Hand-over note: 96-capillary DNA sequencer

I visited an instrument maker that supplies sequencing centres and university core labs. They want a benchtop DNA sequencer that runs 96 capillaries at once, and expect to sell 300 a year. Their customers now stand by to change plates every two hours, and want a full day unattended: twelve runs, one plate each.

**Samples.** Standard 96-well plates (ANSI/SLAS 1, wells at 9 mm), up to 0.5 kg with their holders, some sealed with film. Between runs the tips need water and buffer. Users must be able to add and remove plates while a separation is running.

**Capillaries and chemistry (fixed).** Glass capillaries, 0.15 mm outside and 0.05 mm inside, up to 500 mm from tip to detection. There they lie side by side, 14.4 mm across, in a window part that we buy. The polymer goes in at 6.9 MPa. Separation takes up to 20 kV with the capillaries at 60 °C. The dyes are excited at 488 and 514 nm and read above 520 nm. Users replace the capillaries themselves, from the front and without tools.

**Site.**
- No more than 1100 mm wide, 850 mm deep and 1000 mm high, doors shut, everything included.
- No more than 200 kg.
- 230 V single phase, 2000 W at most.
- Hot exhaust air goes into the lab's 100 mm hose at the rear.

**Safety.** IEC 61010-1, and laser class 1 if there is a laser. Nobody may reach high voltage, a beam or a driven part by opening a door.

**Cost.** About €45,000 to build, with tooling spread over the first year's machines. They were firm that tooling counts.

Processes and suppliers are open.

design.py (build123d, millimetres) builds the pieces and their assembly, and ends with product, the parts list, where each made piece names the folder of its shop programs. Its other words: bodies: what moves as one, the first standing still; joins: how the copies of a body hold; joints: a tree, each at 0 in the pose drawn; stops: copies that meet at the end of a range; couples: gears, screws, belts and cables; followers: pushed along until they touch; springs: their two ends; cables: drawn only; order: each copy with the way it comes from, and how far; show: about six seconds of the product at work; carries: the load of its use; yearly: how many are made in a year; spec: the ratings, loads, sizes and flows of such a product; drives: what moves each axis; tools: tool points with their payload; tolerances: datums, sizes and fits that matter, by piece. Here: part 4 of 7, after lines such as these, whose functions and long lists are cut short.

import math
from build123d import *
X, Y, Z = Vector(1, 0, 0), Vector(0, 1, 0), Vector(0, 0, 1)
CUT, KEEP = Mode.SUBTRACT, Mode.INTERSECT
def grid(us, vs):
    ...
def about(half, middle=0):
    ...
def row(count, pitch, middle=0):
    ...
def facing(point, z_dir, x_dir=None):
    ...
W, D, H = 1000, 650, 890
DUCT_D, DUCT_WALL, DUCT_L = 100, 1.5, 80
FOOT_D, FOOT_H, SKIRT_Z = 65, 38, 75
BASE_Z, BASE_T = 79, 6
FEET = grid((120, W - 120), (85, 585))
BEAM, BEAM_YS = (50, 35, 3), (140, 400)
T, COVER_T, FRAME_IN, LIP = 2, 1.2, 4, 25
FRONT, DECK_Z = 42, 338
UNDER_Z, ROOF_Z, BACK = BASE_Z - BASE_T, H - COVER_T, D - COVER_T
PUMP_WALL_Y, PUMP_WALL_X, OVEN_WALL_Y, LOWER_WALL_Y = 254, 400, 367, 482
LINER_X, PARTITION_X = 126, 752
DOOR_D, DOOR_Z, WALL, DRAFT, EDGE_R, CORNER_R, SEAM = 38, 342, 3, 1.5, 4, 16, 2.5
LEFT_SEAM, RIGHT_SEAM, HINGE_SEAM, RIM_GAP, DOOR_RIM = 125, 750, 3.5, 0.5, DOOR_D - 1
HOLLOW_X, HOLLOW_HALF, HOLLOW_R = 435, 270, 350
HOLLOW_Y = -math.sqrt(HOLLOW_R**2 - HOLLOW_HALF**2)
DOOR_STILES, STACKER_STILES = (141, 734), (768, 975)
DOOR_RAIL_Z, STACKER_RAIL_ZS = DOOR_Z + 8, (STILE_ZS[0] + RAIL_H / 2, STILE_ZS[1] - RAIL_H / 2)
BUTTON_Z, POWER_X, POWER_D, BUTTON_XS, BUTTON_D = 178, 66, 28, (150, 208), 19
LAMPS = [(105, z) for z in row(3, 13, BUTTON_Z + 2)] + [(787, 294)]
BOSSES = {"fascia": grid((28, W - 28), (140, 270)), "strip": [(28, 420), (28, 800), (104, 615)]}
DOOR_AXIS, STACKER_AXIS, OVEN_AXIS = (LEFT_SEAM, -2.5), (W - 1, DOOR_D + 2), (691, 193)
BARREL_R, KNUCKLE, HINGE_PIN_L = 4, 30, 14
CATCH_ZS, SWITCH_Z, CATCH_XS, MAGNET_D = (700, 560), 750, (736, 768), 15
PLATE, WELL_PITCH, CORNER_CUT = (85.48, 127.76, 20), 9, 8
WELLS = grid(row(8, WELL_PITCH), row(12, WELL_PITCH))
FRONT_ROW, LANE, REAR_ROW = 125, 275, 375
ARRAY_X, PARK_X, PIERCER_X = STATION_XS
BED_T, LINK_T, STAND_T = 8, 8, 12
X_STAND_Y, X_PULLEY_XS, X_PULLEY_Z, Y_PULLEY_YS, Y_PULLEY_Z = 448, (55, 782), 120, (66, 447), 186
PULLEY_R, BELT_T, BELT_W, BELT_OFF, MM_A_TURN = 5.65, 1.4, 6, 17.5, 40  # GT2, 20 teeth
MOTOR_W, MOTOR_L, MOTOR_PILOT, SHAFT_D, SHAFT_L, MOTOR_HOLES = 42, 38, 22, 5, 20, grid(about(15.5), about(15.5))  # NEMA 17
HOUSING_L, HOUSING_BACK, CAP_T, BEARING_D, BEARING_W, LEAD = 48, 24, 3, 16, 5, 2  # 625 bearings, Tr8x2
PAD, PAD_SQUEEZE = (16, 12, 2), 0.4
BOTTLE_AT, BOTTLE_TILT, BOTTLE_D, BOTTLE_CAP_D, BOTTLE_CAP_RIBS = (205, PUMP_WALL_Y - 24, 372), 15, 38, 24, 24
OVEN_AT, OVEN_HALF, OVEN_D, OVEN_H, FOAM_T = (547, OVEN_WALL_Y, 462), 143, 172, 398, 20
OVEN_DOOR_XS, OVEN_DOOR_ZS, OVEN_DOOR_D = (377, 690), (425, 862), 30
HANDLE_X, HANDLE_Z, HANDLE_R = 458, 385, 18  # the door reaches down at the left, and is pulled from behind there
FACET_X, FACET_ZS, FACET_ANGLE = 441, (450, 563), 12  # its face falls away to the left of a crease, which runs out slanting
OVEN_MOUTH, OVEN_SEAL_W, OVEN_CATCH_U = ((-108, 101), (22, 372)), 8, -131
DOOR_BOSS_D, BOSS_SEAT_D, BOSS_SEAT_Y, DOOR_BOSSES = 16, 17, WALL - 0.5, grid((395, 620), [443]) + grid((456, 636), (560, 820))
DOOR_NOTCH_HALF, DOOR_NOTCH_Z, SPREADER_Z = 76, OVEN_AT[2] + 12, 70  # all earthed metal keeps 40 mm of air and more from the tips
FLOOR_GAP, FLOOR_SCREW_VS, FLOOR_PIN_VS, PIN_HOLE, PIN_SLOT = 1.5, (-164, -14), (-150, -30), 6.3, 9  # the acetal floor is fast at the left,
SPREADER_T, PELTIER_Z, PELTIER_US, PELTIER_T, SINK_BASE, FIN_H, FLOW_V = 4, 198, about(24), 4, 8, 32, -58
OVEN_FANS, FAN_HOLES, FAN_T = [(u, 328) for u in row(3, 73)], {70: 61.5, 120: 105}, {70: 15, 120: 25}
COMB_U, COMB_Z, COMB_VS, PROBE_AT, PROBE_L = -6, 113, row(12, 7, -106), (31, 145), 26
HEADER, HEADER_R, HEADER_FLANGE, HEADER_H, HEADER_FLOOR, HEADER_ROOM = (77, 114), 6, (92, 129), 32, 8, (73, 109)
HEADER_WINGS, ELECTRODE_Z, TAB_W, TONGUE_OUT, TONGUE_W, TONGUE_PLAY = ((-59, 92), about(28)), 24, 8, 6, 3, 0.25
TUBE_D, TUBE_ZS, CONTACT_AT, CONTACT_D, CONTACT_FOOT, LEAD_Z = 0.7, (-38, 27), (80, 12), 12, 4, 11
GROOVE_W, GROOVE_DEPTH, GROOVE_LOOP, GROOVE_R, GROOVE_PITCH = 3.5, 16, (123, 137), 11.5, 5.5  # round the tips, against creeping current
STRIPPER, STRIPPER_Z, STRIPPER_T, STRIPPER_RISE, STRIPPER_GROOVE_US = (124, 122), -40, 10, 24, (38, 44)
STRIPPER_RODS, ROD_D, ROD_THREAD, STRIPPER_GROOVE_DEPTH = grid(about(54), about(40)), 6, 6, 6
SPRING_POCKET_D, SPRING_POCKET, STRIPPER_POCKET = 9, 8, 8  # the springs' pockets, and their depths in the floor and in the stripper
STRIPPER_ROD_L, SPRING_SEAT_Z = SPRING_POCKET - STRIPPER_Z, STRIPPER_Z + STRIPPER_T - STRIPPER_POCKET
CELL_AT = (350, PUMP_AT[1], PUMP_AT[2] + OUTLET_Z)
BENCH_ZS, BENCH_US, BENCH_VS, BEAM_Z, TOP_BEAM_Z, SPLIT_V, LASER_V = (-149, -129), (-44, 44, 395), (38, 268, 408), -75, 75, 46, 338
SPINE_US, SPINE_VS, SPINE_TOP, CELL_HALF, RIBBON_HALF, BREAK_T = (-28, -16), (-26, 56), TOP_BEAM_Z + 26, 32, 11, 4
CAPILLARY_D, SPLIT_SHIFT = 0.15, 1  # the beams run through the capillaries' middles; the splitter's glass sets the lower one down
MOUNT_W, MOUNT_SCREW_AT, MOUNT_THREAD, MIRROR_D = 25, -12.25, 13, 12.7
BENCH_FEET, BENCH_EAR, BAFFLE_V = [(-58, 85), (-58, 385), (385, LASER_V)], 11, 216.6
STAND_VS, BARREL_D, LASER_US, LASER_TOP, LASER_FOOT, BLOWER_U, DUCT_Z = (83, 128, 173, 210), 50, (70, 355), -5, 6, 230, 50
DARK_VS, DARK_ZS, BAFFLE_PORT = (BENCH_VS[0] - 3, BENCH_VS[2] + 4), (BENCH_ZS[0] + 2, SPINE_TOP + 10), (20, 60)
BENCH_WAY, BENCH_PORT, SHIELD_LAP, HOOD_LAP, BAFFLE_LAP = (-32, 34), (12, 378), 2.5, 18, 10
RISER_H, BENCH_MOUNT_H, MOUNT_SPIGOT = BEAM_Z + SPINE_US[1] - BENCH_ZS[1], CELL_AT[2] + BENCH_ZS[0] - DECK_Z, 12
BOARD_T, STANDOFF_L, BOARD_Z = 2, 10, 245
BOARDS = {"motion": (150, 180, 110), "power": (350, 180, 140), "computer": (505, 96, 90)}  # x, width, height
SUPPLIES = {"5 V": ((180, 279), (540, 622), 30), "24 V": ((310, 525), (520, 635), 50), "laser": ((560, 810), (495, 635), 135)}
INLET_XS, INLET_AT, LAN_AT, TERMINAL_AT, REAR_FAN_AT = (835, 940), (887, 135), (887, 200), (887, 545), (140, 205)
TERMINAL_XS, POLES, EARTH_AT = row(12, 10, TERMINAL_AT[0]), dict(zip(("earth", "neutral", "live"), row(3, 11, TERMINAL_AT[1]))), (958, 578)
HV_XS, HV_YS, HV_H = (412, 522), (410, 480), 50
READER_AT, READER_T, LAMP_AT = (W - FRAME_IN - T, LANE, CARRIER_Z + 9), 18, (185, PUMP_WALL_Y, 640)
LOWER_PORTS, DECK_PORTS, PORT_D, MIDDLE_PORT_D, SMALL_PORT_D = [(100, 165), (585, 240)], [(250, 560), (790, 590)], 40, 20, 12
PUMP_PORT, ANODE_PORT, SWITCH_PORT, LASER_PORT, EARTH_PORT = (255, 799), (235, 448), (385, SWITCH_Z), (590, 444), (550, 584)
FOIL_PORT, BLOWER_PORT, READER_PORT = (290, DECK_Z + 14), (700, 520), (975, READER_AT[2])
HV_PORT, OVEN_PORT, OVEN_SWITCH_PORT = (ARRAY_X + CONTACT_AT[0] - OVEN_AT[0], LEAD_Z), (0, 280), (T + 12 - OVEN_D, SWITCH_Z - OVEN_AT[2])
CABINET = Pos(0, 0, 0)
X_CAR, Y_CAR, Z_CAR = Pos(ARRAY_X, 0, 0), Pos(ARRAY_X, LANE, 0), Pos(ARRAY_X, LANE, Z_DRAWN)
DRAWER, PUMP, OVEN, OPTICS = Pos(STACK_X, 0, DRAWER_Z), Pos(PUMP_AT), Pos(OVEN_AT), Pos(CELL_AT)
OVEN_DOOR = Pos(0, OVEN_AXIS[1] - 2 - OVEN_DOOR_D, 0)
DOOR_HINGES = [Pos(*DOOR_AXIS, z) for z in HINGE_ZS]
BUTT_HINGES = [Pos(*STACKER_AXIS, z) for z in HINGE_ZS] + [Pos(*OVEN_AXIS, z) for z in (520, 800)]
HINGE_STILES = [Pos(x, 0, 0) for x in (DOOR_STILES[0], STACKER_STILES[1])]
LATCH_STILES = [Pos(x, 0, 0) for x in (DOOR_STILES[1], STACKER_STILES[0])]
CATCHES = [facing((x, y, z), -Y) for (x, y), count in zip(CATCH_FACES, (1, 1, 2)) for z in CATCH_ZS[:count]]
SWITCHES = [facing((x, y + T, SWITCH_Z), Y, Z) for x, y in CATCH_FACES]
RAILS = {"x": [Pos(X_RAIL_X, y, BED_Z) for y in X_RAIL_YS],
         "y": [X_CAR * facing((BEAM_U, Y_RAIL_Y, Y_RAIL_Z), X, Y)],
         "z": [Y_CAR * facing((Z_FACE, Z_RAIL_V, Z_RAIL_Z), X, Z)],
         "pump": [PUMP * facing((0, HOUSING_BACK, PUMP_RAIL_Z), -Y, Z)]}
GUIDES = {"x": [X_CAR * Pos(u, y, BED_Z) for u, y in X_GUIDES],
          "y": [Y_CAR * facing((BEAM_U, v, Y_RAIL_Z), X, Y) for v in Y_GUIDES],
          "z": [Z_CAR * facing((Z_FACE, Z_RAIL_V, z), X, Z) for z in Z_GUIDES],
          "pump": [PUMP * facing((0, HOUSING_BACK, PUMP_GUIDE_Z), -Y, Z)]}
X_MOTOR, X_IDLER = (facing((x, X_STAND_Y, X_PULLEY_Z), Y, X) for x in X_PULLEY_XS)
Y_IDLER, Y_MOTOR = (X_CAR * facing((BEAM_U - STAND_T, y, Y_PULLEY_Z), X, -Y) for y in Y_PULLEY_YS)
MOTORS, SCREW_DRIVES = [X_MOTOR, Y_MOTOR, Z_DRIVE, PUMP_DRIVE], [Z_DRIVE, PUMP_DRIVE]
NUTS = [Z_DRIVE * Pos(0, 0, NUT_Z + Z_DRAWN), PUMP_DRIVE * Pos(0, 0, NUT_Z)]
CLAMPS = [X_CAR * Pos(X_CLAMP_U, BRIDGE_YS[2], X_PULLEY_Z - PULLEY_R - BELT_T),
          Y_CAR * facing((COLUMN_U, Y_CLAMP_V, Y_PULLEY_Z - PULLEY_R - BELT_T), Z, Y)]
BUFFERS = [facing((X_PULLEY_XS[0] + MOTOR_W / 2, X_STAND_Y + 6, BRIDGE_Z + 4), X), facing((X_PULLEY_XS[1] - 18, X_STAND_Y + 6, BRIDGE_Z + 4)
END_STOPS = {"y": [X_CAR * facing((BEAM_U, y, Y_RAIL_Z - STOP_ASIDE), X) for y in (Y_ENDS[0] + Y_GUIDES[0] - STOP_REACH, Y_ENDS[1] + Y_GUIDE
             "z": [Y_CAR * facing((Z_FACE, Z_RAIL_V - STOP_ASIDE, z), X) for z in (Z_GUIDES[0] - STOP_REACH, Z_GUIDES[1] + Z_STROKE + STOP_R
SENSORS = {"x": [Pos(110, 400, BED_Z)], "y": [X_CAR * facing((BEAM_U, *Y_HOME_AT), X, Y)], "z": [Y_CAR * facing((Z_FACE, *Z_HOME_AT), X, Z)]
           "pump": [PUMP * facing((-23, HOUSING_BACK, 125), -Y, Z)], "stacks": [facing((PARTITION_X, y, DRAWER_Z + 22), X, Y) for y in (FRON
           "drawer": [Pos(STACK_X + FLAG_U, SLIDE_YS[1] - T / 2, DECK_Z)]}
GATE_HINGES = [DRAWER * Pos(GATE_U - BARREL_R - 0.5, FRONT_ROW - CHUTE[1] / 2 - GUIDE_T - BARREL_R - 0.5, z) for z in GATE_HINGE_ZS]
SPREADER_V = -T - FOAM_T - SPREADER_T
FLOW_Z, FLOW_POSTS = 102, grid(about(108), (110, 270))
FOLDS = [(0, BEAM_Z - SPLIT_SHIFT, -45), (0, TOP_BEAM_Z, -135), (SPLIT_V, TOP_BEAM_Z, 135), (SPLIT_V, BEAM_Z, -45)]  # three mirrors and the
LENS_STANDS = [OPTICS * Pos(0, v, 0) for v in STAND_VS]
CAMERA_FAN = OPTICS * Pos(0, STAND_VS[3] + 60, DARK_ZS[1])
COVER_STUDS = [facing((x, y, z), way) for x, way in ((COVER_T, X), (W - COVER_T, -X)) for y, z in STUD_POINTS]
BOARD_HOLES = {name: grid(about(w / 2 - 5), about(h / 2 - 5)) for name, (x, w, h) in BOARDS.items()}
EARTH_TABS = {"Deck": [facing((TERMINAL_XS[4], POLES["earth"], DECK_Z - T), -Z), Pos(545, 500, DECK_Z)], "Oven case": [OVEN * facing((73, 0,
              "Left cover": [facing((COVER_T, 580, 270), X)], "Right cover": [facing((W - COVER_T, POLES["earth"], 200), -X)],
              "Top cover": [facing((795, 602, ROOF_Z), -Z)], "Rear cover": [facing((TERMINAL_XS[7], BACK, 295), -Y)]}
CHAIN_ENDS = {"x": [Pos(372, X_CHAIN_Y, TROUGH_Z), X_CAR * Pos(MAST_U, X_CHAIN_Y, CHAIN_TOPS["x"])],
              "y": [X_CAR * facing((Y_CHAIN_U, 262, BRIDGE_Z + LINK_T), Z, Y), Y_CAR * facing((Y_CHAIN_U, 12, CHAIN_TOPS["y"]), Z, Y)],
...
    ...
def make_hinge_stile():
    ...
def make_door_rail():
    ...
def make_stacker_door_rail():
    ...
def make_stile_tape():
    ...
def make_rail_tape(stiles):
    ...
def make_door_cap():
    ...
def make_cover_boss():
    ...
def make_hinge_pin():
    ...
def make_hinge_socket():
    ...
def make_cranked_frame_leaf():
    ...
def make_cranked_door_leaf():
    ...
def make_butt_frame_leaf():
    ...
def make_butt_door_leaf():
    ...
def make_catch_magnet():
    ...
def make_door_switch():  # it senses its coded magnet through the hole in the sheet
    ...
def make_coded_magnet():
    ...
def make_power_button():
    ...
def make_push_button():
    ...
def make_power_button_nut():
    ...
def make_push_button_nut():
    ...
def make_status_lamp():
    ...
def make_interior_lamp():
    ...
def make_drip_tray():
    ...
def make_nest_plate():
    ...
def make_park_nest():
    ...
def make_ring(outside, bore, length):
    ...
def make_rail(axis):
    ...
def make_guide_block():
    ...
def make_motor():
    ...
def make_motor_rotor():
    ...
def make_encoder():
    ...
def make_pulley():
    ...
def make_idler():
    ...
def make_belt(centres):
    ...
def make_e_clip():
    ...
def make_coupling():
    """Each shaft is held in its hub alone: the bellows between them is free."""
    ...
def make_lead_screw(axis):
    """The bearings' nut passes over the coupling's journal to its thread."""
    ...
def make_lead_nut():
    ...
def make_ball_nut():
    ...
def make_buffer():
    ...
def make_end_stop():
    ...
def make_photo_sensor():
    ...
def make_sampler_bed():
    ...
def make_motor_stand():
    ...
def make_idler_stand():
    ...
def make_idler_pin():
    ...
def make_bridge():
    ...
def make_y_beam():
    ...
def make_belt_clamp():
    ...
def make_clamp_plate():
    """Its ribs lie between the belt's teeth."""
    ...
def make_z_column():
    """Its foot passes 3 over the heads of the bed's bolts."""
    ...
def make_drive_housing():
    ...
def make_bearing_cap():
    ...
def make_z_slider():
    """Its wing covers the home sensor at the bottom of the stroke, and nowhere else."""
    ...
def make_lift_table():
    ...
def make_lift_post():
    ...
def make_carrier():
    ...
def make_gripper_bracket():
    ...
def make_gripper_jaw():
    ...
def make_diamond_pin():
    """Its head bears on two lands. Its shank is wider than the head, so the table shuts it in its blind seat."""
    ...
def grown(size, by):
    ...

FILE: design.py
def make_bottle_clip():
    """A shelf, and two jaws that thin out round the bottle."""
    zs = (-6, 22)
    with BuildSketch() as plan_view:
        Circle(BOTTLE_D / 2 + 3)
        with Locations(*grid(about(22), [22])):
            Circle(2)
        make_hull()
    with BuildPart() as p:
        pull("z", plan_view.sketch, zs)
        block(about(24), (-24, -12), zs, CUT)
        bores("z", BOTTLE_D + 0.5, [(0, 0)], (0, zs[1]))
        tap(CLIP_SCREWS)
    return p.part


def make_polymer_bottle():
    r, cap = BOTTLE_D / 2, BOTTLE_CAP_D / 2
    with BuildPart() as p:
        turned([(0, 0), (r, 0, 3), (r, 42, 7), (10, 46), (10, 48), (cap, 48), (cap, 64, 2), (1.6, 64), (1.6, 62), (8.5, 62), (8.5, 44.5), (r - 1.2, 41, 6), (r - 1.2, 1.2, 2), (0, 1.2)])
        flutes(BOTTLE_CAP_D, BOTTLE_CAP_RIBS, (50, 64), 1.6)
    return p.part


# ======== Oven
OVEN_IN = OVEN_HALF - T
RIBBON_V, RIBBON_Z, STRAND_D = CELL_AT[1] - OVEN_AT[1], CELL_AT[2] - OVEN_AT[2], 1.2
RIBBON_ZS = (FOAM_T, RIBBON_Z + 12)  # the array is laid in from the front, through a notch in bezel, wall and insulation


def make_oven_case():  # the port in its back is stopped with silicone after wiring; the notch clears the high-voltage lead
    with BuildPart() as p:
        pan("y", 0, -1, about(OVEN_HALF), (0, OVEN_H), T, left=OVEN_D - T, right=OVEN_D - T, top=OVEN_D - T)
        pads("y", (104, 100), [(0, PELTIER_Z)], (-T, 0), CUT, r=3)
        pads("y", (40, 2 * FOAM_T - 1), [(HV_PORT[0], 0)], (-T, 0), CUT, r=4)
        bores("y", MIDDLE_PORT_D, [OVEN_PORT], (-T, 0))
        bores("x", 8, [OVEN_SWITCH_PORT], (-OVEN_HALF, -OVEN_IN))
        block((-OVEN_HALF, -OVEN_IN), (-OVEN_D - 5, RIBBON_V + 4), RIBBON_ZS, CUT, r=3, axis="x")
        rear_pin_holes(OVEN, (-T, 0))
        pads("x", (PIN_SLOT, PIN_HOLE), grid(FLOOR_PIN_VS, [FOAM_T / 2]), (OVEN_IN, OVEN_HALF), CUT, r=PIN_HOLE / 2)
        clear(FLOOR_SCREWS, OVEN_BOLTS, SINK_MOUNT)
    return p.part


def make_oven_bezel():  # it has no sill: in front of the tips the gasket lies on the acetal floor
    ys = (-OVEN_D, T - OVEN_D)
    with BuildPart() as p:
        block(about(OVEN_HALF), ys, (FOAM_T + 0.3, OVEN_H), r=2, axis="y")
        block(OVEN_MOUTH[0], ys, (0, OVEN_MOUTH[1][1]), CUT, r=8, axis="y")
        block((-OVEN_HALF, 0), ys, RIBBON_ZS, CUT)
        switch_holes(OVEN_SWITCH_SCREWS, SWITCHES[2:], OVEN)
        clinch_holes("Oven bezel", OVEN)
    return p.part


def make_back_insulation():
    ys = (-T - FOAM_T, -T)
    with BuildPart() as p:
        block(about(OVEN_IN - 0.7), ys, (FOAM_T, OVEN_H - T - 0.7), axis="y")
        pads("y", (104, 100), [(0, PELTIER_Z)], ys, CUT, r=3)
        block(about(14), ys, (PELTIER_Z, OVEN_PORT[1] + 14), CUT, r=12, axis="y")
        bores("y", 12, SINK_POINTS, ys)
        bores("y", 16, OVEN_NUTS, ys)
    return p.part


WALL_FOAM_VS = (T - OVEN_D, -T - FOAM_T)


def make_right_insulation():
    us = (OVEN_IN - FOAM_T, OVEN_IN)
    with BuildPart() as p:
        block(us, WALL_FOAM_VS, (FOAM_T, OVEN_H - T - FOAM_T), axis="x")
        pads("x", (5, KNUCKLE), [(WALL_FOAM_VS[0], h.position.Z - OVEN_AT[2] - KNUCKLE / 2) for h in BUTT_HINGES[2:]], us, CUT)
    return p.part


def make_left_insulation():
    us = (-OVEN_IN, FOAM_T - OVEN_IN)
    with BuildPart() as p:
        block(us, WALL_FOAM_VS, (FOAM_T, OVEN_H - T - FOAM_T), axis="x")
        block(us, (-OVEN_D, RIBBON_V + STRAND_D / 2), RIBBON_ZS, CUT)
        pads("x", (64, 42), [(WALL_FOAM_VS[0], SWITCH_Z - OVEN_AT[2])], us, CUT, r=2)
    return p.part


def make_ribbon_seal():  # a soft plug that shuts the notch between the array and the door's gasket
    rear = RIBBON_V - STRAND_D / 2
    with BuildPart() as p:
        block((-OVEN_HALF, OVEN_MOUTH[0][0]), (rear - 25, rear), (RIBBON_ZS[0] - 0.5, RIBBON_ZS[1] + 0.5), r=1, axis="y")
    return p.part


def make_roof_insulation():
    with BuildPart() as p:
        block(about(OVEN_IN), WALL_FOAM_VS, (OVEN_H - T - FOAM_T, OVEN_H - T))
    return p.part


def loop(size, r, width, middle, zs, mode):
    """A band of a width, whose middle line is a rounded rectangle."""
    with BuildSketch() as band, Locations(middle):
        RectangleRounded(*grown(size, width / 2), r + width / 2)
        RectangleRounded(*grown(size, -width / 2), r - width / 2, mode=CUT)
    pull("z", band.sketch, zs, mode)


def make_oven_floor():
    """Every way along a surface from the tips to earth is 100 mm and more. Two grooves in its underside ring the tips and the stripper's springs; the header's tongue fills
    the one in its top. No other hole passes through it."""
    u, v = ARRAY_X - OVEN_AT[0], LANE - OVEN_AT[1]
    *rods, contact = [(u + a, v + b) for a, b in (*STRIPPER_RODS, CONTACT_AT)]
    with BuildPart() as p:
        block((-OVEN_IN, OVEN_IN - FLOOR_GAP), (-OVEN_D, -T), (0, FOAM_T), r=2.5)
        pads("z", grown(HEADER, 0.1), [(u, v)], (0, FOAM_T), CUT, r=HEADER_R)
        loop(grown(HEADER, TONGUE_OUT), HEADER_R + TONGUE_OUT, TONGUE_W + 2 * TONGUE_PLAY, (u, v), (FOAM_T - GROOVE_DEPTH, FOAM_T), CUT)
        for by in (0, GROOVE_PITCH):
            loop(grown(GROOVE_LOOP, by), GROOVE_R + by, GROOVE_W, (u, v), (0, GROOVE_DEPTH), CUT)
        bores("z", SPRING_POCKET_D, rods, (0, SPRING_POCKET))
        tapped([facing((*rod, SPRING_POCKET), -Z) for rod in rods], 4, 0, ROD_THREAD)
        bores("z", CONTACT_D, [contact], (CONTACT_FOOT, FOAM_T))
        block(about(3.25, contact[0]), (contact[1], 0), (LEAD_Z - 3, FOAM_T), CUT)
        sunk([OVEN.inverse() * q for q in REAR_PINS + SIDE_PINS], 5.9, -20, -8)
        tap(FLOOR_SCREWS)
        tap(HEADER_SCREWS, at=OVEN)
    return p.part


def make_heat_spreader():
    ys = (SPREADER_V, SPREADER_V + SPREADER_T)
    with BuildPart() as p:
        block(about(OVEN_IN - FOAM_T - 1), ys, (SPREADER_Z, OVEN_H - T - FOAM_T - 1), r=3, axis="y")
        bores("y", MIDDLE_PORT_D, [OVEN_PORT], ys)
        bores("y", 4, FLOW_POSTS, ys)
        clear(SINK_SCREWS)
        tap(THERMAL_SCREWS, at=OVEN, through=SPREADER_T)
    return p.part


def make_cold_block():
    with BuildPart() as p:
        block(about(48), (SPREADER_V + SPREADER_T, -PELTIER_T), about(35, PELTIER_Z), r=3, axis="y")
        clear(SINK_SCREWS)
    return p.part


def make_peltier():
    with BuildPart() as p:
        block(about(20), (-PELTIER_T, 0), about(20))
    return p.part


def sink_section():
    half, top, post = 58, SINK_BASE + FIN_H, FAN_HOLES[120] / 2
    fins = [about(5.5, -post)] + [about(1.5, u) for u in row(6, 14)] + [about(5.5, post)]
    return [(-half, 0), (half, 0)] + [c for a, b in fins[::-1] for c in ((b, SINK_BASE), (b, top), (a, top), (a, SINK_BASE))][1:-1]


def make_heat_sink():
    with BuildPart() as p:
        prism("z", sink_section(), about(60, PELTIER_Z))
        tap(SINK_SCREWS, SINK_MOUNT, through=SINK_BASE)
        tap(SINK_FAN_SCREWS, at=OVEN)
    return p.part


def make_flow_plate():
    ys = (FLOW_V, FLOW_V + T)
    with BuildPart() as p:
        block(about(OVEN_IN - FOAM_T - 2), ys, (FLOW_Z, OVEN_H - T - FOAM_T - 2), r=3, axis="y")
        pads("y", (6.5, 56), [(u + du, z) for u, z in OVEN_FANS for du in row(7, 8.5)], ys, CUT, r=3.25)
        pads("y", (50, 8), grid(row(3, 62), row(6, 20, 185)), ys, CUT, r=4)
        pads("y", (24.2, 3.2), [(COMB_U, COMB_Z)], ys, CUT)
        bores("y", 4, [PROBE_AT], ys)
        clear(FLOW_SCREWS, SMALL_FAN_SCREWS, at=OVEN)
    return p.part


def make_flow_spacer():
    length = SPREADER_V - FLOW_V - T
    with BuildPart() as p:
        hexagon(7, (0, length))
        rounds("z", 4, [(0, 0)], (-4, 0))
        bores("z", 4, [(0, 0)], (length - 9, length))
    return p.part


def make_separator_comb():
    zs = about(1.5, COMB_Z)
    with BuildPart() as p:
        block(about(20, COMB_U), (COMB_VS[0] - 7, FLOW_V), zs)
        block(about(12, COMB_U), (FLOW_V, FLOW_V + 6), zs)
        pads("z", (48, 3), grid([COMB_U - 18], COMB_VS), zs, CUT, r=1.5)
    return p.part


def make_thermal_part():
    with BuildPart() as p:
        block((-4, 18), about(4), (0, 2), r=2)
        block((5, 18), about(3), (2, 6))
        clear(THERMAL_SCREWS)
    return p.part


def make_air_thermistor():  # its bead stands in the air stream, beside the capillaries
    with BuildPart() as p:
        turned([(0, 0), (2, 0), (2, 5), (1.5, 5), (1.5, PROBE_L - 3), (1, PROBE_L - 3), (1, PROBE_L, 0.8), (0, PROBE_L)])
        hexagon(7, (-5, 0))
    return p.part


def oven_door_dish(wall=0):
    """The outer body of the oven's door, or the room inside its wall."""
    (left, right), (low, top), r, depth = OVEN_DOOR_XS, OVEN_DOOR_ZS, 9, OVEN_DOOR_D + 10
    face = inset([(left, HANDLE_Z, HANDLE_R), (HANDLE_X, HANDLE_Z, r), (HANDLE_X, low, r), (right, low, r), (right, top, r), (left, top, r)], wall - 10 * LEAN)
    crease, slant = Vector(FACET_X, wall, FACET_ZS[1]), Vector(FACET_X - left, 0, FACET_ZS[1] - FACET_ZS[0])
    with BuildPart(mode=Mode.PRIVATE) as facets:
        block((left - 5, FACET_X + 5), (wall - 5, depth), (HANDLE_Z, top + 5))
        for line in (Z, slant):
            split(bisect_by=Plane(origin=crease, z_dir=(-Y).rotate(Axis((0, 0, 0), line), -FACET_ANGLE)))
    with BuildPart() as p:
        extrude(Plane.XZ.offset(-depth) * face, amount=depth - wall, taper=DRAFT)
        add(facets.part, mode=CUT)
        side = p.faces().filter_by(lambda f: abs(f.normal_at().Y) < 0.1)
        fillet([e for e in side.edges() if max(v.Y for v in e.vertices()) < OVEN_DOOR_D], EDGE_R + 1 - wall)
    return p.part


def make_oven_door_skin():  # the formed wall varies, so its bosses stand on spot faces
    with BuildPart() as p:
        add(oven_door_dish())
        add(oven_door_dish(WALL), mode=CUT)
        bores("y", BOSS_SEAT_D, DOOR_BOSSES, (BOSS_SEAT_Y, WALL))
        split(bisect_by=Plane.XZ.offset(RIM_GAP - OVEN_DOOR_D))
    return p.part


def door_inside(by):
    return [(a + by, b - by) for a, b in (OVEN_DOOR_XS, OVEN_DOOR_ZS)]


def make_door_insulation():
    xs, zs = door_inside(10)
    with BuildPart() as p:
        block((FACET_X, xs[1]), (WALL, OVEN_DOOR_D - T), (DOOR_NOTCH_Z, zs[1]), r=5, axis="y")
        bores("y", DOOR_BOSS_D + 2, DOOR_BOSSES, (WALL, OVEN_DOOR_D - T))
        pads("y", (60, KNUCKLE + 6), [(OVEN_AXIS[0], h.position.Z + KNUCKLE / 2) for h in BUTT_HINGES[2:]], (0, OVEN_DOOR_D), CUT, r=4)
    return p.part


def make_door_boss():  # bonded in the skin, it takes the handle's pull to the steel plate
    r, length = DOOR_BOSS_D / 2, OVEN_DOOR_D - T - BOSS_SEAT_Y
    with BuildPart() as p:
        turned([(0, 0), (r - 0.5, 0), (r, -0.5), (r, -length), (0, -length)])
        tapped([Pos(0, 0, 0)], 4, 0, 8)
    return p.part


def make_oven_door_plate():  # it is cut away in front of the tips
    (xs, zs), ys = door_inside(WALL + 0.6), (OVEN_DOOR_D - T, OVEN_DOOR_D)
    with BuildPart() as p:
        block(xs, ys, zs, r=6, axis="y")
        block(about(DOOR_NOTCH_HALF, ARRAY_X), ys, (HANDLE_Z, DOOR_NOTCH_Z), CUT, r=8, axis="y")
        clear(DOOR_BOSS_SCREWS)
        clinch_holes("Oven door plate", OVEN_DOOR)
    return p.part


def make_oven_gasket():
    (a, b), (c, d) = OVEN_MOUTH
    with BuildPart() as p:
        for by, mode in ((OVEN_SEAL_W, Mode.ADD), (0, CUT)):
            block((OVEN_AT[0] + a - by, OVEN_AT[0] + b + by), (OVEN_DOOR_D, OVEN_DOOR_D + 6), (OVEN_AT[2] + c - by, OVEN_AT[2] + d + by), mode, r=8 + by, axis="y")
    return p.part


# ======== Capillary array. Its datum is the middle of the tips' grid, level with the oven's underside.
def header_flange(zs):
    (left, right), (a, b), (u, v) = *HEADER_WINGS, (size / 2 for size in HEADER_FLANGE)
    prism("z", [(x, y, 4) for x, y in ((-u, -v), (u, -v), (u, a), (right, a), (right, b), (u, b), (u, v), (-u, v), (-u, b), (left, b), (left, a), (-u, a))], zs)


def header_room(zs, mode):
    """The room over the electrode plate and its tab."""
    pads("z", HEADER_ROOM, [(0, 0)], zs, mode, r=4)
    block((0, CONTACT_AT[0] + 8), about(TAB_W / 2 + 1, CONTACT_AT[1]), zs, mode, r=4)


def make_load_header():
    """The tubes leave it deep in a recess. Its skirt and its tongue make a labyrinth of its joint with the oven's floor."""
    ceiling = ELECTRODE_Z - HEADER_FLOOR
    with BuildPart() as p:
        pads("z", HEADER, [(0, 0)], (0, FOAM_T), r=HEADER_R)
        loop(grown(HEADER, TONGUE_OUT), HEADER_R + TONGUE_OUT, TONGUE_W, (0, 0), (FOAM_T - GROOVE_DEPTH + TONGUE_PLAY, FOAM_T), Mode.ADD)
        header_flange((FOAM_T, HEADER_H))
        header_room((ELECTRODE_Z, HEADER_H), CUT)
        pads("z", grown(HEADER, -3.5), [(0, 0)], (0, ceiling), CUT, r=3.5)
        bores("z", TUBE_D + 0.1, WELLS, (ceiling, ELECTRODE_Z))
        bores("z", 6.5, [CONTACT_AT], (FOAM_T, ELECTRODE_Z))
        clear(HEADER_SCREWS)
    return p.part


def make_potting():  # 5 mm of epoxy over the tubes' ends, poured when the capillaries are threaded
    with BuildPart() as p:
        header_room((ELECTRODE_Z + T, HEADER_H), Mode.ADD)
        bores("z", TUBE_D + 0.1, WELLS, (ELECTRODE_Z + T, TUBE_ZS[1] + 0.1))
    return p.part


def make_header_cover():
    zs = (HEADER_H, HEADER_H + CAP_T)
    with BuildPart() as p:
        header_flange(zs)
        pads("z", (68, 4), grid([0], row(12, WELL_PITCH)), zs, CUT, r=2)
        clear(HEADER_SCREWS)
    return p.part


def make_electrode_plate():
    zs = (ELECTRODE_Z, ELECTRODE_Z + T)
    with BuildPart() as p:
        pads("z", grown(HEADER_ROOM, -0.5), [(0, 0)], zs, r=4)
        block((0, CONTACT_AT[0] + 7), about(TAB_W / 2, CONTACT_AT[1]), zs, r=3.5)
        bores("z", TUBE_D + 0.1, WELLS, zs)
    return p.part


def make_electrode_tube():
    return make_ring(TUBE_D, 0.4, TUBE_ZS[1] - TUBE_ZS[0])


def make_hv_contact():  # two ribs hold it in the oven's floor; the header presses its pin down by 2, and seals on its shoulder
    r, ribs, shoulder = CONTACT_D / 2 - 0.1, (CONTACT_FOOT + 2, FOAM_T - 3), FOAM_T + 0.4
    with BuildPart() as p:
        turned([(0, CONTACT_FOOT), (r, CONTACT_FOOT), *(c for z in ribs for c in ((r, z - 1), (r + 0.5, z), (r, z + 1))), (r, shoulder), (3, shoulder), (3, ELECTRODE_Z - 1),
                (1.5, ELECTRODE_Z - 1), (1.5, ELECTRODE_Z), (0, ELECTRODE_Z)])
    return p.part


def make_array_window():  # the capillaries lie on its backing, and cross a channel that the beams run along
    face = CAPILLARY_D / 2
    with BuildPart() as p:
        block(about(13), (face, face + 2), about(RIBBON_HALF - 0.1), r=2, axis="y")
        block(about(10), (-1, face), about(9))
        pads("y", (2, 15), [(0, 0)], (-1, 0), CUT, r=1)
        block(about(0.9), about(0.5), about(RIBBON_HALF), CUT)
    return p.part


def make_stripper():  # a groove in each face lies between the tips and the springs
    under, top = zs = (STRIPPER_Z, STRIPPER_Z + STRIPPER_T)
    with BuildPart() as p:
        pads("z", STRIPPER, [(0, 0)], zs, r=6)
        for u, span in zip(STRIPPER_GROOVE_US, ((under, under + STRIPPER_GROOVE_DEPTH), (top - STRIPPER_GROOVE_DEPTH, top))):
            pads("z", (GROOVE_W, STRIPPER[1] - 8), grid(about(u), [0]), span, CUT, r=GROOVE_W / 2)
        bores("z", ROD_D + 0.2, STRIPPER_RODS, zs)
        bores("z", SPRING_POCKET_D, STRIPPER_RODS, (SPRING_SEAT_Z, top))
        bores("z", 3.5, WELLS, zs)
    return p.part


def make_stripper_rod():
    """It insulates, and hangs from a blind thread in the oven's floor. Two flutes core it out for moulding. The cross hole takes a tommy bar."""
    r, seat = ROD_D / 2, -STRIPPER_ROD_L
    with BuildPart() as p:
        turned([(0, seat - 5), (3.5, seat - 5), (4, seat - 4.5), (4, seat), (r, seat), (r, 0), (1.5, 0), (1.5, 1.1), (2, 1.1), (2, ROD_THREAD - 0.4), (1.6, ROD_THREAD), (0, ROD_THREAD)])
        flutes(ROD_D, 2, (seat, -2), r)
        bores("x", 2, [(0, seat - 2.5)], about(4))
    return p.part


# ======== Optics
def make_optical_plate():
    (a, b, c), (d, e, f), tip = BENCH_US, BENCH_VS, SPINE_VS[0] + 1
    ears = [corner for u, v in BENCH_FEET[1::-1] for corner in ((a, v + BENCH_EAR, 3), (u - 10, v + BENCH_EAR, 8), (u - 10, v - BENCH_EAR, 8), (a, v - BENCH_EAR, 3))]
    with BuildPart() as p:
        prism("z", [(-28, tip, 3), (28, tip, 3), (28, d, 8), (b, d, 3), (b, e, 12), (c, e, 6), (c, f, 6), (a, f, 3), *ears, (a, d, 3), (-28, d, 6)], BENCH_ZS)
        bores("z", MIDDLE_PORT_D, [BENCH_PORT], BENCH_ZS)
        clear(BENCH_SCREWS, SPINE_SCREWS, STAND_SCREWS, RISER_SCREW, at=OPTICS)
        tap(LASER_SCREWS, SHUTTER_SCREWS, *DARK_SCREWS)
        for dowels in (SPINE_DOWELS, STAND_DOWELS):
            dowel_seats(dowels, BENCH_ZS[1] - BENCH_ZS[0], OPTICS)
    return p.part


def make_bench_mount():
    h, r = BENCH_MOUNT_H, MOUNT_SPIGOT / 2
    with BuildPart() as p:
        turned([(0, 0), (9, 0), (9.5, -0.5), (9.5, -h), (r, -h), (r, 0.5 - h - T), (r - 0.5, -h - T), (0, -h - T)])
        tapped([Pos(0, 0, 0)], 6, 0, 10)
    return p.part


def make_optics_spine():
    (front, rear), ear = SPINE_VS, SPLIT_V + 16
    with BuildPart() as p:
        prism("x", [(front, BENCH_ZS[1]), (rear, BENCH_ZS[1]), (rear, 50, 8), (ear, 60), (ear, SPINE_TOP), (front, SPINE_TOP)], SPINE_US)
        block((SPINE_US[1] - BREAK_T, SPINE_US[1]), (-13, 33), about(CELL_HALF + 5), CUT, r=6, axis="x")
        block(SPINE_US, (front - 10, 10), about(RIBBON_HALF), CUT, r=6, axis="x")
        bores("x", 6.1, [FOLDS[3][:2]], SPINE_US)
        clear(CELL_SCREWS, MOUNT_SCREWS, at=OPTICS, sink=5)
        tap(SPINE_SCREWS, SHIELD_SCREWS)
        dowel_holes(SPINE_DOWELS, OPTICS)
    return p.part


def make_heat_break():  # with it the cell loses 0.35 W a degree, and takes 12 W at 60 C
    with BuildPart() as p:
        block((SPINE_US[1] - BREAK_T, SPINE_US[1]), (10, 28), about(CELL_HALF), r=2, axis="x")
        clear(CELL_SCREWS)
    return p.part


def make_mirror_mount():  # two fine screws tilt its sprung front plate; a turn of 2 degrees moves the focus by 0.005
    u, screws = -SPINE_US[1], [(8, 8 - SPINE_US[1]), (-8, -8 - SPINE_US[1])]
    with BuildPart() as p:
        block((-7, -1), about(MOUNT_W / 2), about(MOUNT_W / 2, u), r=2, axis="x")
        block(about(3.75, MOUNT_SCREW_AT), about(MOUNT_W / 2), (0, u + MOUNT_W / 2), r=2, axis="x")
        rounds("x", 3, [*screws, (8, u - 8)], (-16, -7))
        rounds("x", 3, screws, (-19, -16))
        rounds("x", 6, screws, (-24, -19))
        bores("x", MIRROR_D + 0.1, [(0, u)], (-3, -1))
        bores("z", 4, [(MOUNT_SCREW_AT, 0)], (0, MOUNT_THREAD))
    return p.part


def make_mirror_post():
    with BuildPart() as p:
        turned([(0, -19), (2.5, -19), (3, -18.5), (3, -2), (2.3, -2), (2.3, 0), (7.5, 0), (7.5, 11), (0, 11)])
        block((-3, 8), about(8), (4, 11), CUT)
    return p.part


def make_mirror():
    with BuildPart() as p:
        rounds("x", MIRROR_D, [(0, -SPINE_US[1])], (-3, 0))
    return p.part


def make_beam_splitter():
    with BuildPart() as p:
        block((-3, 0), about(6), (4, 22))
    return p.part


def make_mirror_riser():
    r = CLEARANCE[4] / 2
    with BuildPart() as p:
        turned([(r, 0), (9, 0), (9.5, 0.5), (9.5, RISER_H), (r, RISER_H)])
    return p.part


def make_cell_holder():
    with BuildPart() as p:
        block((SPINE_US[1], 24), (-8, 28), about(CELL_HALF), axis="y")
        block((SPINE_US[1], 24), (-8, 1.1), about(RIBBON_HALF), CUT, axis="y")
        block(about(13.1), (0, CAPILLARY_D / 2 + 2), about(RIBBON_HALF), CUT, r=2, axis="y")
        bores("y", 18, [(0, 0)], (2, 28))
        bores("z", 4, [(0, 0)], about(CELL_HALF))
        for zs in ((-CELL_HALF, 3 - CELL_HALF), (CELL_HALF - 3, CELL_HALF)):
            bores("z", 10.1, [(0, 0)], zs)
        bores("y", 6.1, [(16, 0)], (6, 28))
        tap(CELL_SCREWS, CELL_THUMBS)
    return p.part


CELL_PAD_V = -1 - PAD[2] + PAD_SQUEEZE


def make_cell_cover():
    with BuildPart() as p:
        block((SPINE_US[1] + 1, 24), (SPINE_VS[0], -8), about(CELL_HALF - 3), r=3, axis="y")
        block(about(9), (-8, CELL_PAD_V), about(8.5), r=1, axis="y")
        clear(CELL_THUMBS)
    return p.part

def make_focusing_lens():
    with BuildPart() as p:
        turned([(0, 0), (5, 0), (5, 2), (2.5, 2.8), (0, 3)])
    return p.part


def make_cell_heater():
    with BuildPart() as p:
        rounds("z", 6, [(0, 0)], (0, 22))
    return p.part


def make_lens_stand():
    with BuildPart() as p:
        ys = about(STAND_T / 2)
        prism("y", [(-36, BENCH_ZS[1]), (36, BENCH_ZS[1]), (36, 37, 20), (-36, 37, 20)], ys)
        bores("y", BARREL_D, [(0, 0)], ys)
        bores("y", 12, [(0, BEAM_Z)], ys)
        sunk(FOCUS_SCREWS.local, 4, 0, 13)
        tap(STAND_SCREWS)
        dowel_holes(STAND_DOWELS, LENS_STANDS[0])
    return p.part


def make_camera_lens():
    r = BARREL_D / 2 - 0.03
    with BuildPart() as p:
        turned([(0, -20), (12, -21), (20, -23), (20, -25), (r, -25), (r, 24), (20, 24), (20, 22), (12, 20), (0, 19)])
    return p.part


def make_grating_cell():
    r = BARREL_D / 2 - 0.03
    with BuildPart() as p:
        turned([(18, -15), (r - 0.5, -15), (r, -14.5), (r, 14.5), (r - 0.5, 15), (20.1, 15), (20.1, -3), (18, -3)])
    return p.part


def make_optic_disc(t):
    with BuildPart() as p:
        rounds("z", 40, [(0, 0)], (0, t))
    return p.part


def make_ccd_camera():
    with BuildPart() as p:
        rounds("y", BARREL_D - 0.06, [(0, 0)], (-9, 9))
        block(about(36), (9, 100), about(36), r=6, axis="y")
        bores("y", 30, [(0, 0)], (-9, 6))
        pads("z", (80, 4), grid([0], row(5, 8, 74)), (28, 36), CUT)
    return p.part


def make_laser_head():
    with BuildPart() as p:
        block(LASER_US, about(60, LASER_V), (BENCH_ZS[1], LASER_TOP), r=5, axis="x")
        rounds("x", 25, [(LASER_V, BEAM_Z)], (BENCH_US[1] + COVER_T + 1, LASER_US[0]))
        bores("x", 4, [(LASER_V, BEAM_Z)], (BENCH_US[1], LASER_US[0]))
        pads("y", (5, 70), grid(row(16, 12, BLOWER_U), [BEAM_Z + 5]), (LASER_V - 60, LASER_V - 52), CUT)
        block((LASER_US[0] - 15, LASER_US[1] + 15), about(54, LASER_V), (BENCH_ZS[1], BENCH_ZS[1] + LASER_FOOT), r=4)
        clear(LASER_SCREWS)
        tap(BLOWER_SCREWS)
    return p.part


def make_blower():
    with BuildPart() as p:
        block(about(108, BLOWER_U), about(56, LASER_V), (LASER_TOP, LASER_TOP + 3), r=4)
        rounds("z", 160, [(BLOWER_U, LASER_V - 10)], (LASER_TOP + 3, DUCT_Z + 52))
        rounds("z", 80, [(BLOWER_U, LASER_V - 10)], (DUCT_Z + 52, DUCT_Z + 95))
        rounds("y", DUCT_D - 2, [(BLOWER_U, DUCT_Z)], (LASER_V, BACK - CELL_AT[1] - 0.5))
        bores("y", DUCT_D - 6, [(BLOWER_U, DUCT_Z)], (LASER_V + 30, BACK))
        clear(BLOWER_SCREWS)
    return p.part


def make_shutter():
    with BuildPart() as p:
        block((24, 38), about(18, LASER_V), (BENCH_ZS[1], BEAM_Z + 14), r=2, axis="x")
        bores("x", 6, [(LASER_V, BEAM_Z)], (24, 38))
        block((24, 38), about(28, LASER_V), (BENCH_ZS[1], BENCH_ZS[1] + 4), r=2)
        clear(SHUTTER_SCREWS)
    return p.part


def make_optics_hood():
    """Behind the baffle, a fan draws air in at the slots and over the camera. With two screws out at its left and two on top, it lifts and slides out to the rear:
    the focus screws, first mirror, shutter and camera then lie open, and still wired."""
    us, fan = (BENCH_US[0] - COVER_T, BENCH_US[0]), CAMERA_FAN.position.Y - CELL_AT[1]
    with BuildPart() as p:
        pan("x", us[0], 1, DARK_VS, DARK_ZS, COVER_T, top=2 * BENCH_US[1] + COVER_T, rear=2 * BENCH_US[1] + COVER_T)
        pads("x", (2 * BENCH_EAR + 8, 41), [(v, BENCH_ZS[0]) for _, v in BENCH_FEET[:2]], us, CUT, r=0.5)
        pads("x", (5, 60), grid(row(9, 9, fan), [0]), us, CUT, r=2.5)
        bores("z", 64, [(0, fan)], (DARK_ZS[1] - COVER_T, DARK_ZS[1]))
        clear(DARK_SCREWS[0], DARK_TOP_SCREWS, CAMERA_FAN_SCREWS, at=OPTICS)
    return p.part


def make_optics_baffle():  # it drops over the camera's nose, and keeps light and dust from the spectrograph; the hood laps its flanges
    ys, top, lap = (BAFFLE_V, BAFFLE_V + COVER_T), DARK_ZS[1] - COVER_T, BENCH_US[1] + COVER_T - HOOD_LAP
    with BuildPart() as p:
        pan("y", ys[1], -1, BENCH_US[:2], (BENCH_ZS[1] + 0.5, top), COVER_T, left=BAFFLE_LAP, top=(BAFFLE_LAP, BENCH_US[0] + 3, lap - 0.5))
        block(about(BARREL_D / 2 + 1), ys, (2 * BENCH_ZS[1], BARREL_D / 2 + 1), CUT, r=BARREL_D / 2 + 1, axis="y")
        bores("y", MIDDLE_PORT_D, [BAFFLE_PORT], ys)
    return p.part


def make_optics_side():  # it stays on the bench with the baffle, and carries the hood on its flange
    us, step, foot, top = (BENCH_US[1], BENCH_US[1] + COVER_T), BENCH_VS[1] - 14, BENCH_ZS[1] + 0.5, DARK_ZS[1] - COVER_T
    with BuildPart() as p:
        pan("x", us[1], -1, (DARK_VS[0], DARK_VS[1] - COVER_T), (DARK_ZS[0], top), COVER_T, top=(HOOD_LAP, DARK_VS[0], BAFFLE_V + 10), rear=(HOOD_LAP, foot, top - 3))
        block(us, (step, DARK_VS[1]), (DARK_ZS[0], foot), CUT)
        bores("x", 12, [(LASER_V, BEAM_Z)], us)
        clear(DARK_SCREWS[1])
        clinch_holes("Optics side", OPTICS)
    return p.part


def make_beam_shield():
    """It stays on when the array is changed: the array's way through it is open to the front."""
    face, deep = SPINE_VS[0] - COVER_T, PUMP_WALL_Y - CELL_AT[1] - SPINE_VS[0] + COVER_T
    with BuildPart() as p:
        pan("y", face, 1, (BENCH_WAY[0] - SHIELD_LAP, BENCH_WAY[1] + SHIELD_LAP), (BENCH_ZS[1] + 1, SPINE_TOP + 5), COVER_T, left=deep, right=deep, top=deep)
        block((SPINE_US[1], 25), (face, face + COVER_T), about(CELL_HALF - 2), CUT, r=2, axis="y")
        block(about(40), (face - 5, 9), about(RIBBON_HALF), CUT, r=2, axis="x")
        block((0, 40), (0, face + deep), about(COVER_T / 2), CUT)
        clear(SHIELD_SCREWS)
    return p.part


# ======== Electronics
def bare_board(name):
    with BuildPart() as p:
        pads("z", BOARDS[name][1:], [(0, 0)], (0, BOARD_T), r=2)
        bores("z", 3.2, BOARD_HOLES[name], (0, BOARD_T))
    return p.part


def make_motion_board():
    return bare_board("motion")


def make_power_board():
    return bare_board("power")


def make_computer():
    with BuildPart() as p:
        add(bare_board("computer"))
        pads("z", (40, 40), [(0, 0)], (BOARD_T, 18))
        pads("z", (2.5, 40), grid(row(7, 5), [0]), (6, 18), CUT)
        pads("z", (16, 14), grid((-24, 0, 24), [-38]), (BOARD_T, 15))
        pads("z", (66, 8), [(0, 36)], (BOARD_T, 12))
    return p.part


def make_supply(name):
    xs, ys, h = SUPPLIES[name]
    with BuildPart() as p:
        block(xs, ys, (BASE_Z, BASE_Z + h), r=2, axis="x")
        block((xs[1] - 12, xs[1]), (ys[0] + 8, ys[1] - 8), (BASE_Z + h - 10, BASE_Z + h), CUT)
        pads("z", (4, ys[1] - ys[0] - 30), grid(row(int(xs[1] - xs[0]) // 14, 9, sum(xs) / 2 - 8), [sum(ys) / 2]), (BASE_Z + h - 2, BASE_Z + h), CUT)
        pads("z", (14, 14), [(x + (1 if x < xs[0] else -1), y) for x, y in SUPPLY_LUGS[name]], (BASE_Z, BASE_Z + T))
        clear(SUPPLY_SCREWS[name])
    return p.part


def make_hv_supply():
    with BuildPart() as p:
        block(HV_XS, HV_YS, (DECK_Z, DECK_Z + HV_H), r=3)
        rounds("z", 12, [(ARRAY_X - 40, sum(HV_YS) / 2 + 15)], (DECK_Z + HV_H, DECK_Z + HV_H + 12))
        tap(HV_SCREWS)
    return p.part


def make_inlet_bracket():
    ys = (D - 4 - T, D - 4)
    with BuildPart() as p:
        pan("y", ys[1], -1, INLET_XS, (BASE_Z, LAN_AT[1] + 25), T, bottom=32)
        pads("y", (60, 34), [INLET_AT], ys, CUT, r=1)
        pads("y", (18, 18), [LAN_AT], ys, CUT, r=1)
        clear(BRACKET_SCREWS, INLET_SCREWS, LAN_SCREWS)
    return p.part


def make_mains_inlet():
    (x, z), y = INLET_AT, D - 4 - T
    with BuildPart() as p:
        block(about(42, x), (y - 7, y), about(20, z), r=3, axis="y")
        block(about(29.5, x), (y - 50, y + T + 1), about(16.5, z), r=1, axis="y")
        block((x - 26, x + 4), (y - 18, y + 4), about(11, z), CUT, r=2, axis="y")
        pads("y", (5, 2), [(x - 17, z - 4), (x - 5, z - 4), (x - 11, z + 5)], (y - 18, y - 4))
        block((x + 11, x + 25), (y, y + 6), about(11, z), axis="y")
        tap(INLET_SCREWS, through=7)
    return p.part


def make_network_socket():
    (x, z), y = LAN_AT, D - 4 - T
    with BuildPart() as p:
        block(about(19, x), (y - 7, y), about(11, z), r=3, axis="y")
        block(about(8.5, x), (y - 28, y + T), about(8.5, z), r=1, axis="y")
        block(about(6, x), (y - 12, y + T), about(4.5, z), CUT, axis="y")
        tap(LAN_SCREWS, through=7)
    return p.part


def make_terminal_block():
    x, y = TERMINAL_AT
    with BuildPart() as p:
        block(about(74, x), about(18, y), (BASE_Z, BASE_Z + 6))
        block(about(62, x), about(18, y), (BASE_Z + 6, BASE_Z + 24))
        bores("z", 6, grid(TERMINAL_XS, POLES.values()), (BASE_Z + 16, BASE_Z + 24))
        clear(TERMINAL_SCREWS)
    return p.part


def make_earth_lug():
    with BuildPart() as p:
        block((-16, 4.5), about(4.5), (-1, 0), r=4.5)
        clear(EARTH_SCREW, at=EARTH_SCREW.places[0])
    return p.part


def copies(piece, places):
    return [place * piece for place in places]


if __name__ == "__main__":
    assembly = Compound(children=[
        CABINET * make_base_plate(),  # Base plate-1
        *copies(make_plinth_band(), [Pos(W / 2, FRONT + PLINTH_HALF[1], FOOT_H) * Rot(0, 0, a) for a in (0, 180)]),  # Plinth band
        *copies(make_base_beam(), [Pos(W / 2, y, UNDER_Z - BEAM[1] / 2) for y in BEAM_YS]),  # Base beam
        *copies(make_foot_boss(), [Pos(x, y, FOOT_H) for x, y in FEET]),  # Foot boss
        *copies(make_levelling_foot(), [Pos(x, y, 0) for x, y in FEET]),  # Levelling foot
        CABINET * make_left_frame(),  # Left frame-1
        CABINET * make_right_frame(),  # Right frame-1
        CABINET * make_deck(),  # Deck-1
        CABINET * make_deck_brace(),  # Deck brace-1
        CABINET * make_lower_wall(),  # Lower wall-1
        CABINET * make_liner(),  # Liner-1
        CABINET * make_liner_niche(),  # Liner niche-1
        CABINET * make_pump_wall(),  # Pump wall-1
        CABINET * make_oven_wall(),  # Oven wall-1
        CABINET * make_partition(),  # Partition-1
        CABINET * make_catch_bracket(),  # Catch bracket-1
        CABINET * make_slide_bracket(),  # Slide bracket-1
        CABINET * make_top_rail(),  # Top rail-1
        *copies(make_grommet(PORT_D), [facing((x, LOWER_WALL_Y, z), Y) for x, z in LOWER_PORTS] + [Pos(x, y, DECK_Z - T) for x, y in DECK_PORTS] + [facing((PARTITION_X, *q), -X) for q in (LASER_PORT, EARTH_PORT)]),  # Grommet
        *copies(make_grommet(SMALL_PORT_D), [facing((x, y, z), Y) for y, (x, z) in ((PUMP_WALL_Y, ANODE_PORT), (PUMP_WALL_Y, SWITCH_PORT), (OVEN_WALL_Y, (CATCH_XS[0], SWITCH_Z)), (OVEN_WALL_Y, (OVEN_AT[0] + HV_PORT[0], OVEN_AT[2] + HV_PORT[1])))] + [facing((PUMP_WALL_X, *FOIL_PORT), -X), facing((READER_PORT[0], LOWER_WALL_Y, READER_PORT[1]), Y)]),  # Small grommet
        *copies(make_grommet(MIDDLE_PORT_D), [facing((PUMP_PORT[0], PUMP_WALL_Y, PUMP_PORT[1]), Y), OVEN * facing((OVEN_PORT[0], -T, OVEN_PORT[1]), Y), Pos(*BLOWER_PORT, DECK_Z - T)]),  # Middle grommet
        OPTICS * facing((BAFFLE_PORT[0], BAFFLE_V, BAFFLE_PORT[1]), Y) * make_grommet(MIDDLE_PORT_D, COVER_T),  # Hood grommet-1
        OVEN * facing((OVEN_PORT[0], SPREADER_V + SPREADER_T, OVEN_PORT[1]), -Y) * make_grommet(MIDDLE_PORT_D, SPREADER_T),  # Spreader grommet-1
        OVEN * facing((-OVEN_IN, *OVEN_SWITCH_PORT), -X) * make_grommet(8),  # Switch grommet-1
        *copies(make_chain_link(), [end for ends in CHAIN_ENDS.values() for end in ends]),  # Chain link
        CABINET * make_chain_trough(),  # Chain trough-1
        X_CAR * make_chain_mast(),  # Chain mast-1
        Y_CAR * make_chain_bracket(),  # Chain bracket-1
        CABINET * make_chain_shelf(),  # Chain shelf-1
        *copies(make_earth_tab(), [place for places in EARTH_TABS.values() for place in places]),  # Earth tab
        CABINET * make_left_cover(),  # Left cover-1
        CABINET * make_right_cover(),  # Right cover-1
        *copies(make_cover_stud(), COVER_STUDS),  # Cover stud
        CABINET * make_top_cover(),  # Top cover-1
        CABINET * make_rear_cover(),  # Rear cover-1
        facing((DUCT_AT[0], D, DUCT_AT[1]), Y) * make_exhaust_duct(),  # Exhaust duct-1
        CABINET * make_fascia(),  # Fascia-1
        CABINET * make_left_strip(),  # Left strip-1
        CABINET * make_main_door_skin(),  # Main door skin-1
        CABINET * make_stacker_door_skin(),  # Stacker door skin-1
        CABINET * make_main_window(),  # Main window-1
        CABINET * make_slot_window(),  # Slot window-1
        CABINET * make_window_gasket(),  # Window gasket-1
        Pos(HOLLOW_X, HOLLOW_Y, 0) * make_head_gasket(),  # Head gasket-1
        CABINET * make_slot_gasket(),  # Slot gasket-1
        *copies(make_hinge_stile(), HINGE_STILES),  # Hinge stile
        *copies(make_latch_stile(), LATCH_STILES),  # Latch stile
        Pos(0, 0, DOOR_RAIL_Z) * make_door_rail(),  # Door rail-1
        *copies(make_stacker_door_rail(), [Pos(0, 0, z) for z in STACKER_RAIL_ZS]),  # Stacker door rail
        *copies(make_stile_tape(), HINGE_STILES + LATCH_STILES),  # Stile tape
        Pos(0, 0, DOOR_RAIL_Z) * make_rail_tape(DOOR_STILES),  # Rail tape-1
        *copies(make_rail_tape(STACKER_STILES), [Pos(0, 0, z) for z in STACKER_RAIL_ZS]),  # Stacker rail tape
        CABINET * make_door_cap(),  # Door cap-1
        *copies(make_cover_boss(), [facing((x, FRONT, z), Y) for x, z in BOSSES["fascia"] + BOSSES["strip"]]),  # Cover boss
        *copies(make_cranked_frame_leaf(), DOOR_HINGES),  # Cranked frame leaf
        *copies(make_cranked_door_leaf(), DOOR_HINGES),  # Cranked door leaf
        *copies(make_hinge_pin(), DOOR_HINGES + GATE_HINGES),  # Hinge pin
        *copies(make_hinge_socket(), DOOR_HINGES + [q * Rot(0, 0, -90) for q in GATE_HINGES]),  # Hinge socket
        *copies(make_butt_frame_leaf(), BUTT_HINGES),  # Butt frame leaf
        *copies(make_butt_door_leaf(), BUTT_HINGES),  # Butt door leaf
        *copies(make_catch_magnet(), CATCHES),  # Catch magnet
        *copies(make_door_switch(), SWITCHES),  # Door switch
        *copies(make_coded_magnet(), SWITCHES),  # Coded magnet
        facing((POWER_X, 0, BUTTON_Z), -Y) * make_power_button(),  # Power button-1
        facing((POWER_X, 0, BUTTON_Z), -Y) * make_power_button_nut(),  # Power button nut-1
        *copies(make_push_button(), [facing((x, 0, BUTTON_Z), -Y) for x in BUTTON_XS]),  # Push button
        *copies(make_push_button_nut(), [facing((x, 0, BUTTON_Z), -Y) for x in BUTTON_XS]),  # Push button nut
        *copies(make_status_lamp(), [facing((x, WALL + 1, z), -Y) for x, z in LAMPS[2:]]),  # Green lamp
        facing((LAMPS[1][0], WALL + 1, LAMPS[1][1]), -Y) * make_status_lamp(),  # Amber lamp-1
        facing((LAMPS[0][0], WALL + 1, LAMPS[0][1]), -Y) * make_status_lamp(),  # Red lamp-1
        Pos(LAMP_AT) * make_interior_lamp(),  # Interior lamp-1
        CABINET * make_drip_tray(),  # Drip tray-1
        CABINET * make_nest_plate(),  # Nest plate-1
        CABINET * make_park_nest(),  # Park nest-1
        CABINET * make_sampler_bed(),  # Sampler bed-1
        CABINET * make_motor_stand(),  # Motor stand-1
        CABINET * make_idler_stand(),  # Idler stand-1
        *copies(make_rail("x"), RAILS["x"]),  # X rail
        *copies(make_guide_block(), GUIDES["x"]),  # X guide block
        *copies(make_rail("y"), RAILS["y"]),  # Y rail
        *copies(make_guide_block(), GUIDES["y"]),  # Y guide block
        *copies(make_rail("z"), RAILS["z"]),  # Z rail
        *copies(make_guide_block(), GUIDES["z"]),  # Z guide block
        *copies(make_rail("pump"), RAILS["pump"]),  # Pump rail
        *copies(make_guide_block(), GUIDES["pump"]),  # Pump guide block
        *copies(make_motor(), MOTORS),  # Motor
        *copies(make_motor_rotor(), MOTORS),  # Motor rotor
        *copies(make_encoder(), MOTORS),  # Encoder
        *copies(make_pulley(), MOTORS[:2]),  # Pulley
        *copies(make_idler(), [X_IDLER, Y_IDLER]),  # Idler
        *copies(make_idler_pin(), [X_IDLER, Y_IDLER]),  # Idler pin
        *copies(make_e_clip(), [i * Pos(0, 0, BELT_OFF + 4.12) for i in (X_IDLER, Y_IDLER)]),  # Idler clip
        X_MOTOR * make_belt(X_PULLEY_XS[1] - X_PULLEY_XS[0]),  # X belt-1
        Y_MOTOR * make_belt(Y_PULLEY_YS[1] - Y_PULLEY_YS[0]),  # Y belt-1
        *copies(make_belt_clamp(), CLAMPS),  # Belt clamp
        *copies(make_clamp_plate(), CLAMPS),  # Clamp plate
        *copies(make_buffer(), BUFFERS),  # Buffer
        *copies(make_end_stop(), END_STOPS["y"] + END_STOPS["z"]),  # End stop
        *copies(make_photo_sensor(), [place for places in SENSORS.values() for place in places]),  # Photo sensor
        X_CAR * make_bridge(),  # Bridge-1
        X_CAR * make_y_beam(),  # Y beam-1
        Y_CAR * make_z_column(),  # Z column-1
        *copies(make_drive_housing(), SCREW_DRIVES),  # Drive housing
        *copies(make_bearing_cap(), SCREW_DRIVES),  # Bearing cap
        *copies(make_ring(BEARING_D, 9.2, BEARING_W), [d * Pos(0, 0, HOUSING_L - k * BEARING_W) for d in SCREW_DRIVES for k in (1, 2)]),  # Bearing outer
        *copies(make_ring(8.5, SHAFT_D, BEARING_W), [d * Pos(0, 0, HOUSING_L - k * BEARING_W) for d in SCREW_DRIVES for k in (1, 2)]),  # Bearing inner
        *copies(make_coupling(), SCREW_DRIVES),  # Coupling
        SCREW_DRIVES[0] * make_lead_screw("z"),  # Z lead screw-1
        NUTS[0] * make_lead_nut(),  # Z lead nut-1
        SCREW_DRIVES[1] * make_lead_screw("pump"),  # Pump lead screw-1
        NUTS[1] * make_ball_nut(),  # Pump lead nut-1
        Z_CAR * make_z_slider(),  # Z slider-1
        Z_CAR * DIAMOND_PIN * Pos(0, 0, -DIAMOND_SUNK) * make_diamond_pin(),  # Diamond pin-1
        Z_CAR * make_lift_table(),  # Lift table-1
        Z_CAR * make_lift_post(),  # Lift post-1
        Z_CAR * make_carrier(),  # Carrier-1
        Z_CAR * make_gripper_bracket(),  # Gripper bracket-1
        Z_CAR * make_gripper_jaw(),  # Gripper jaw-1
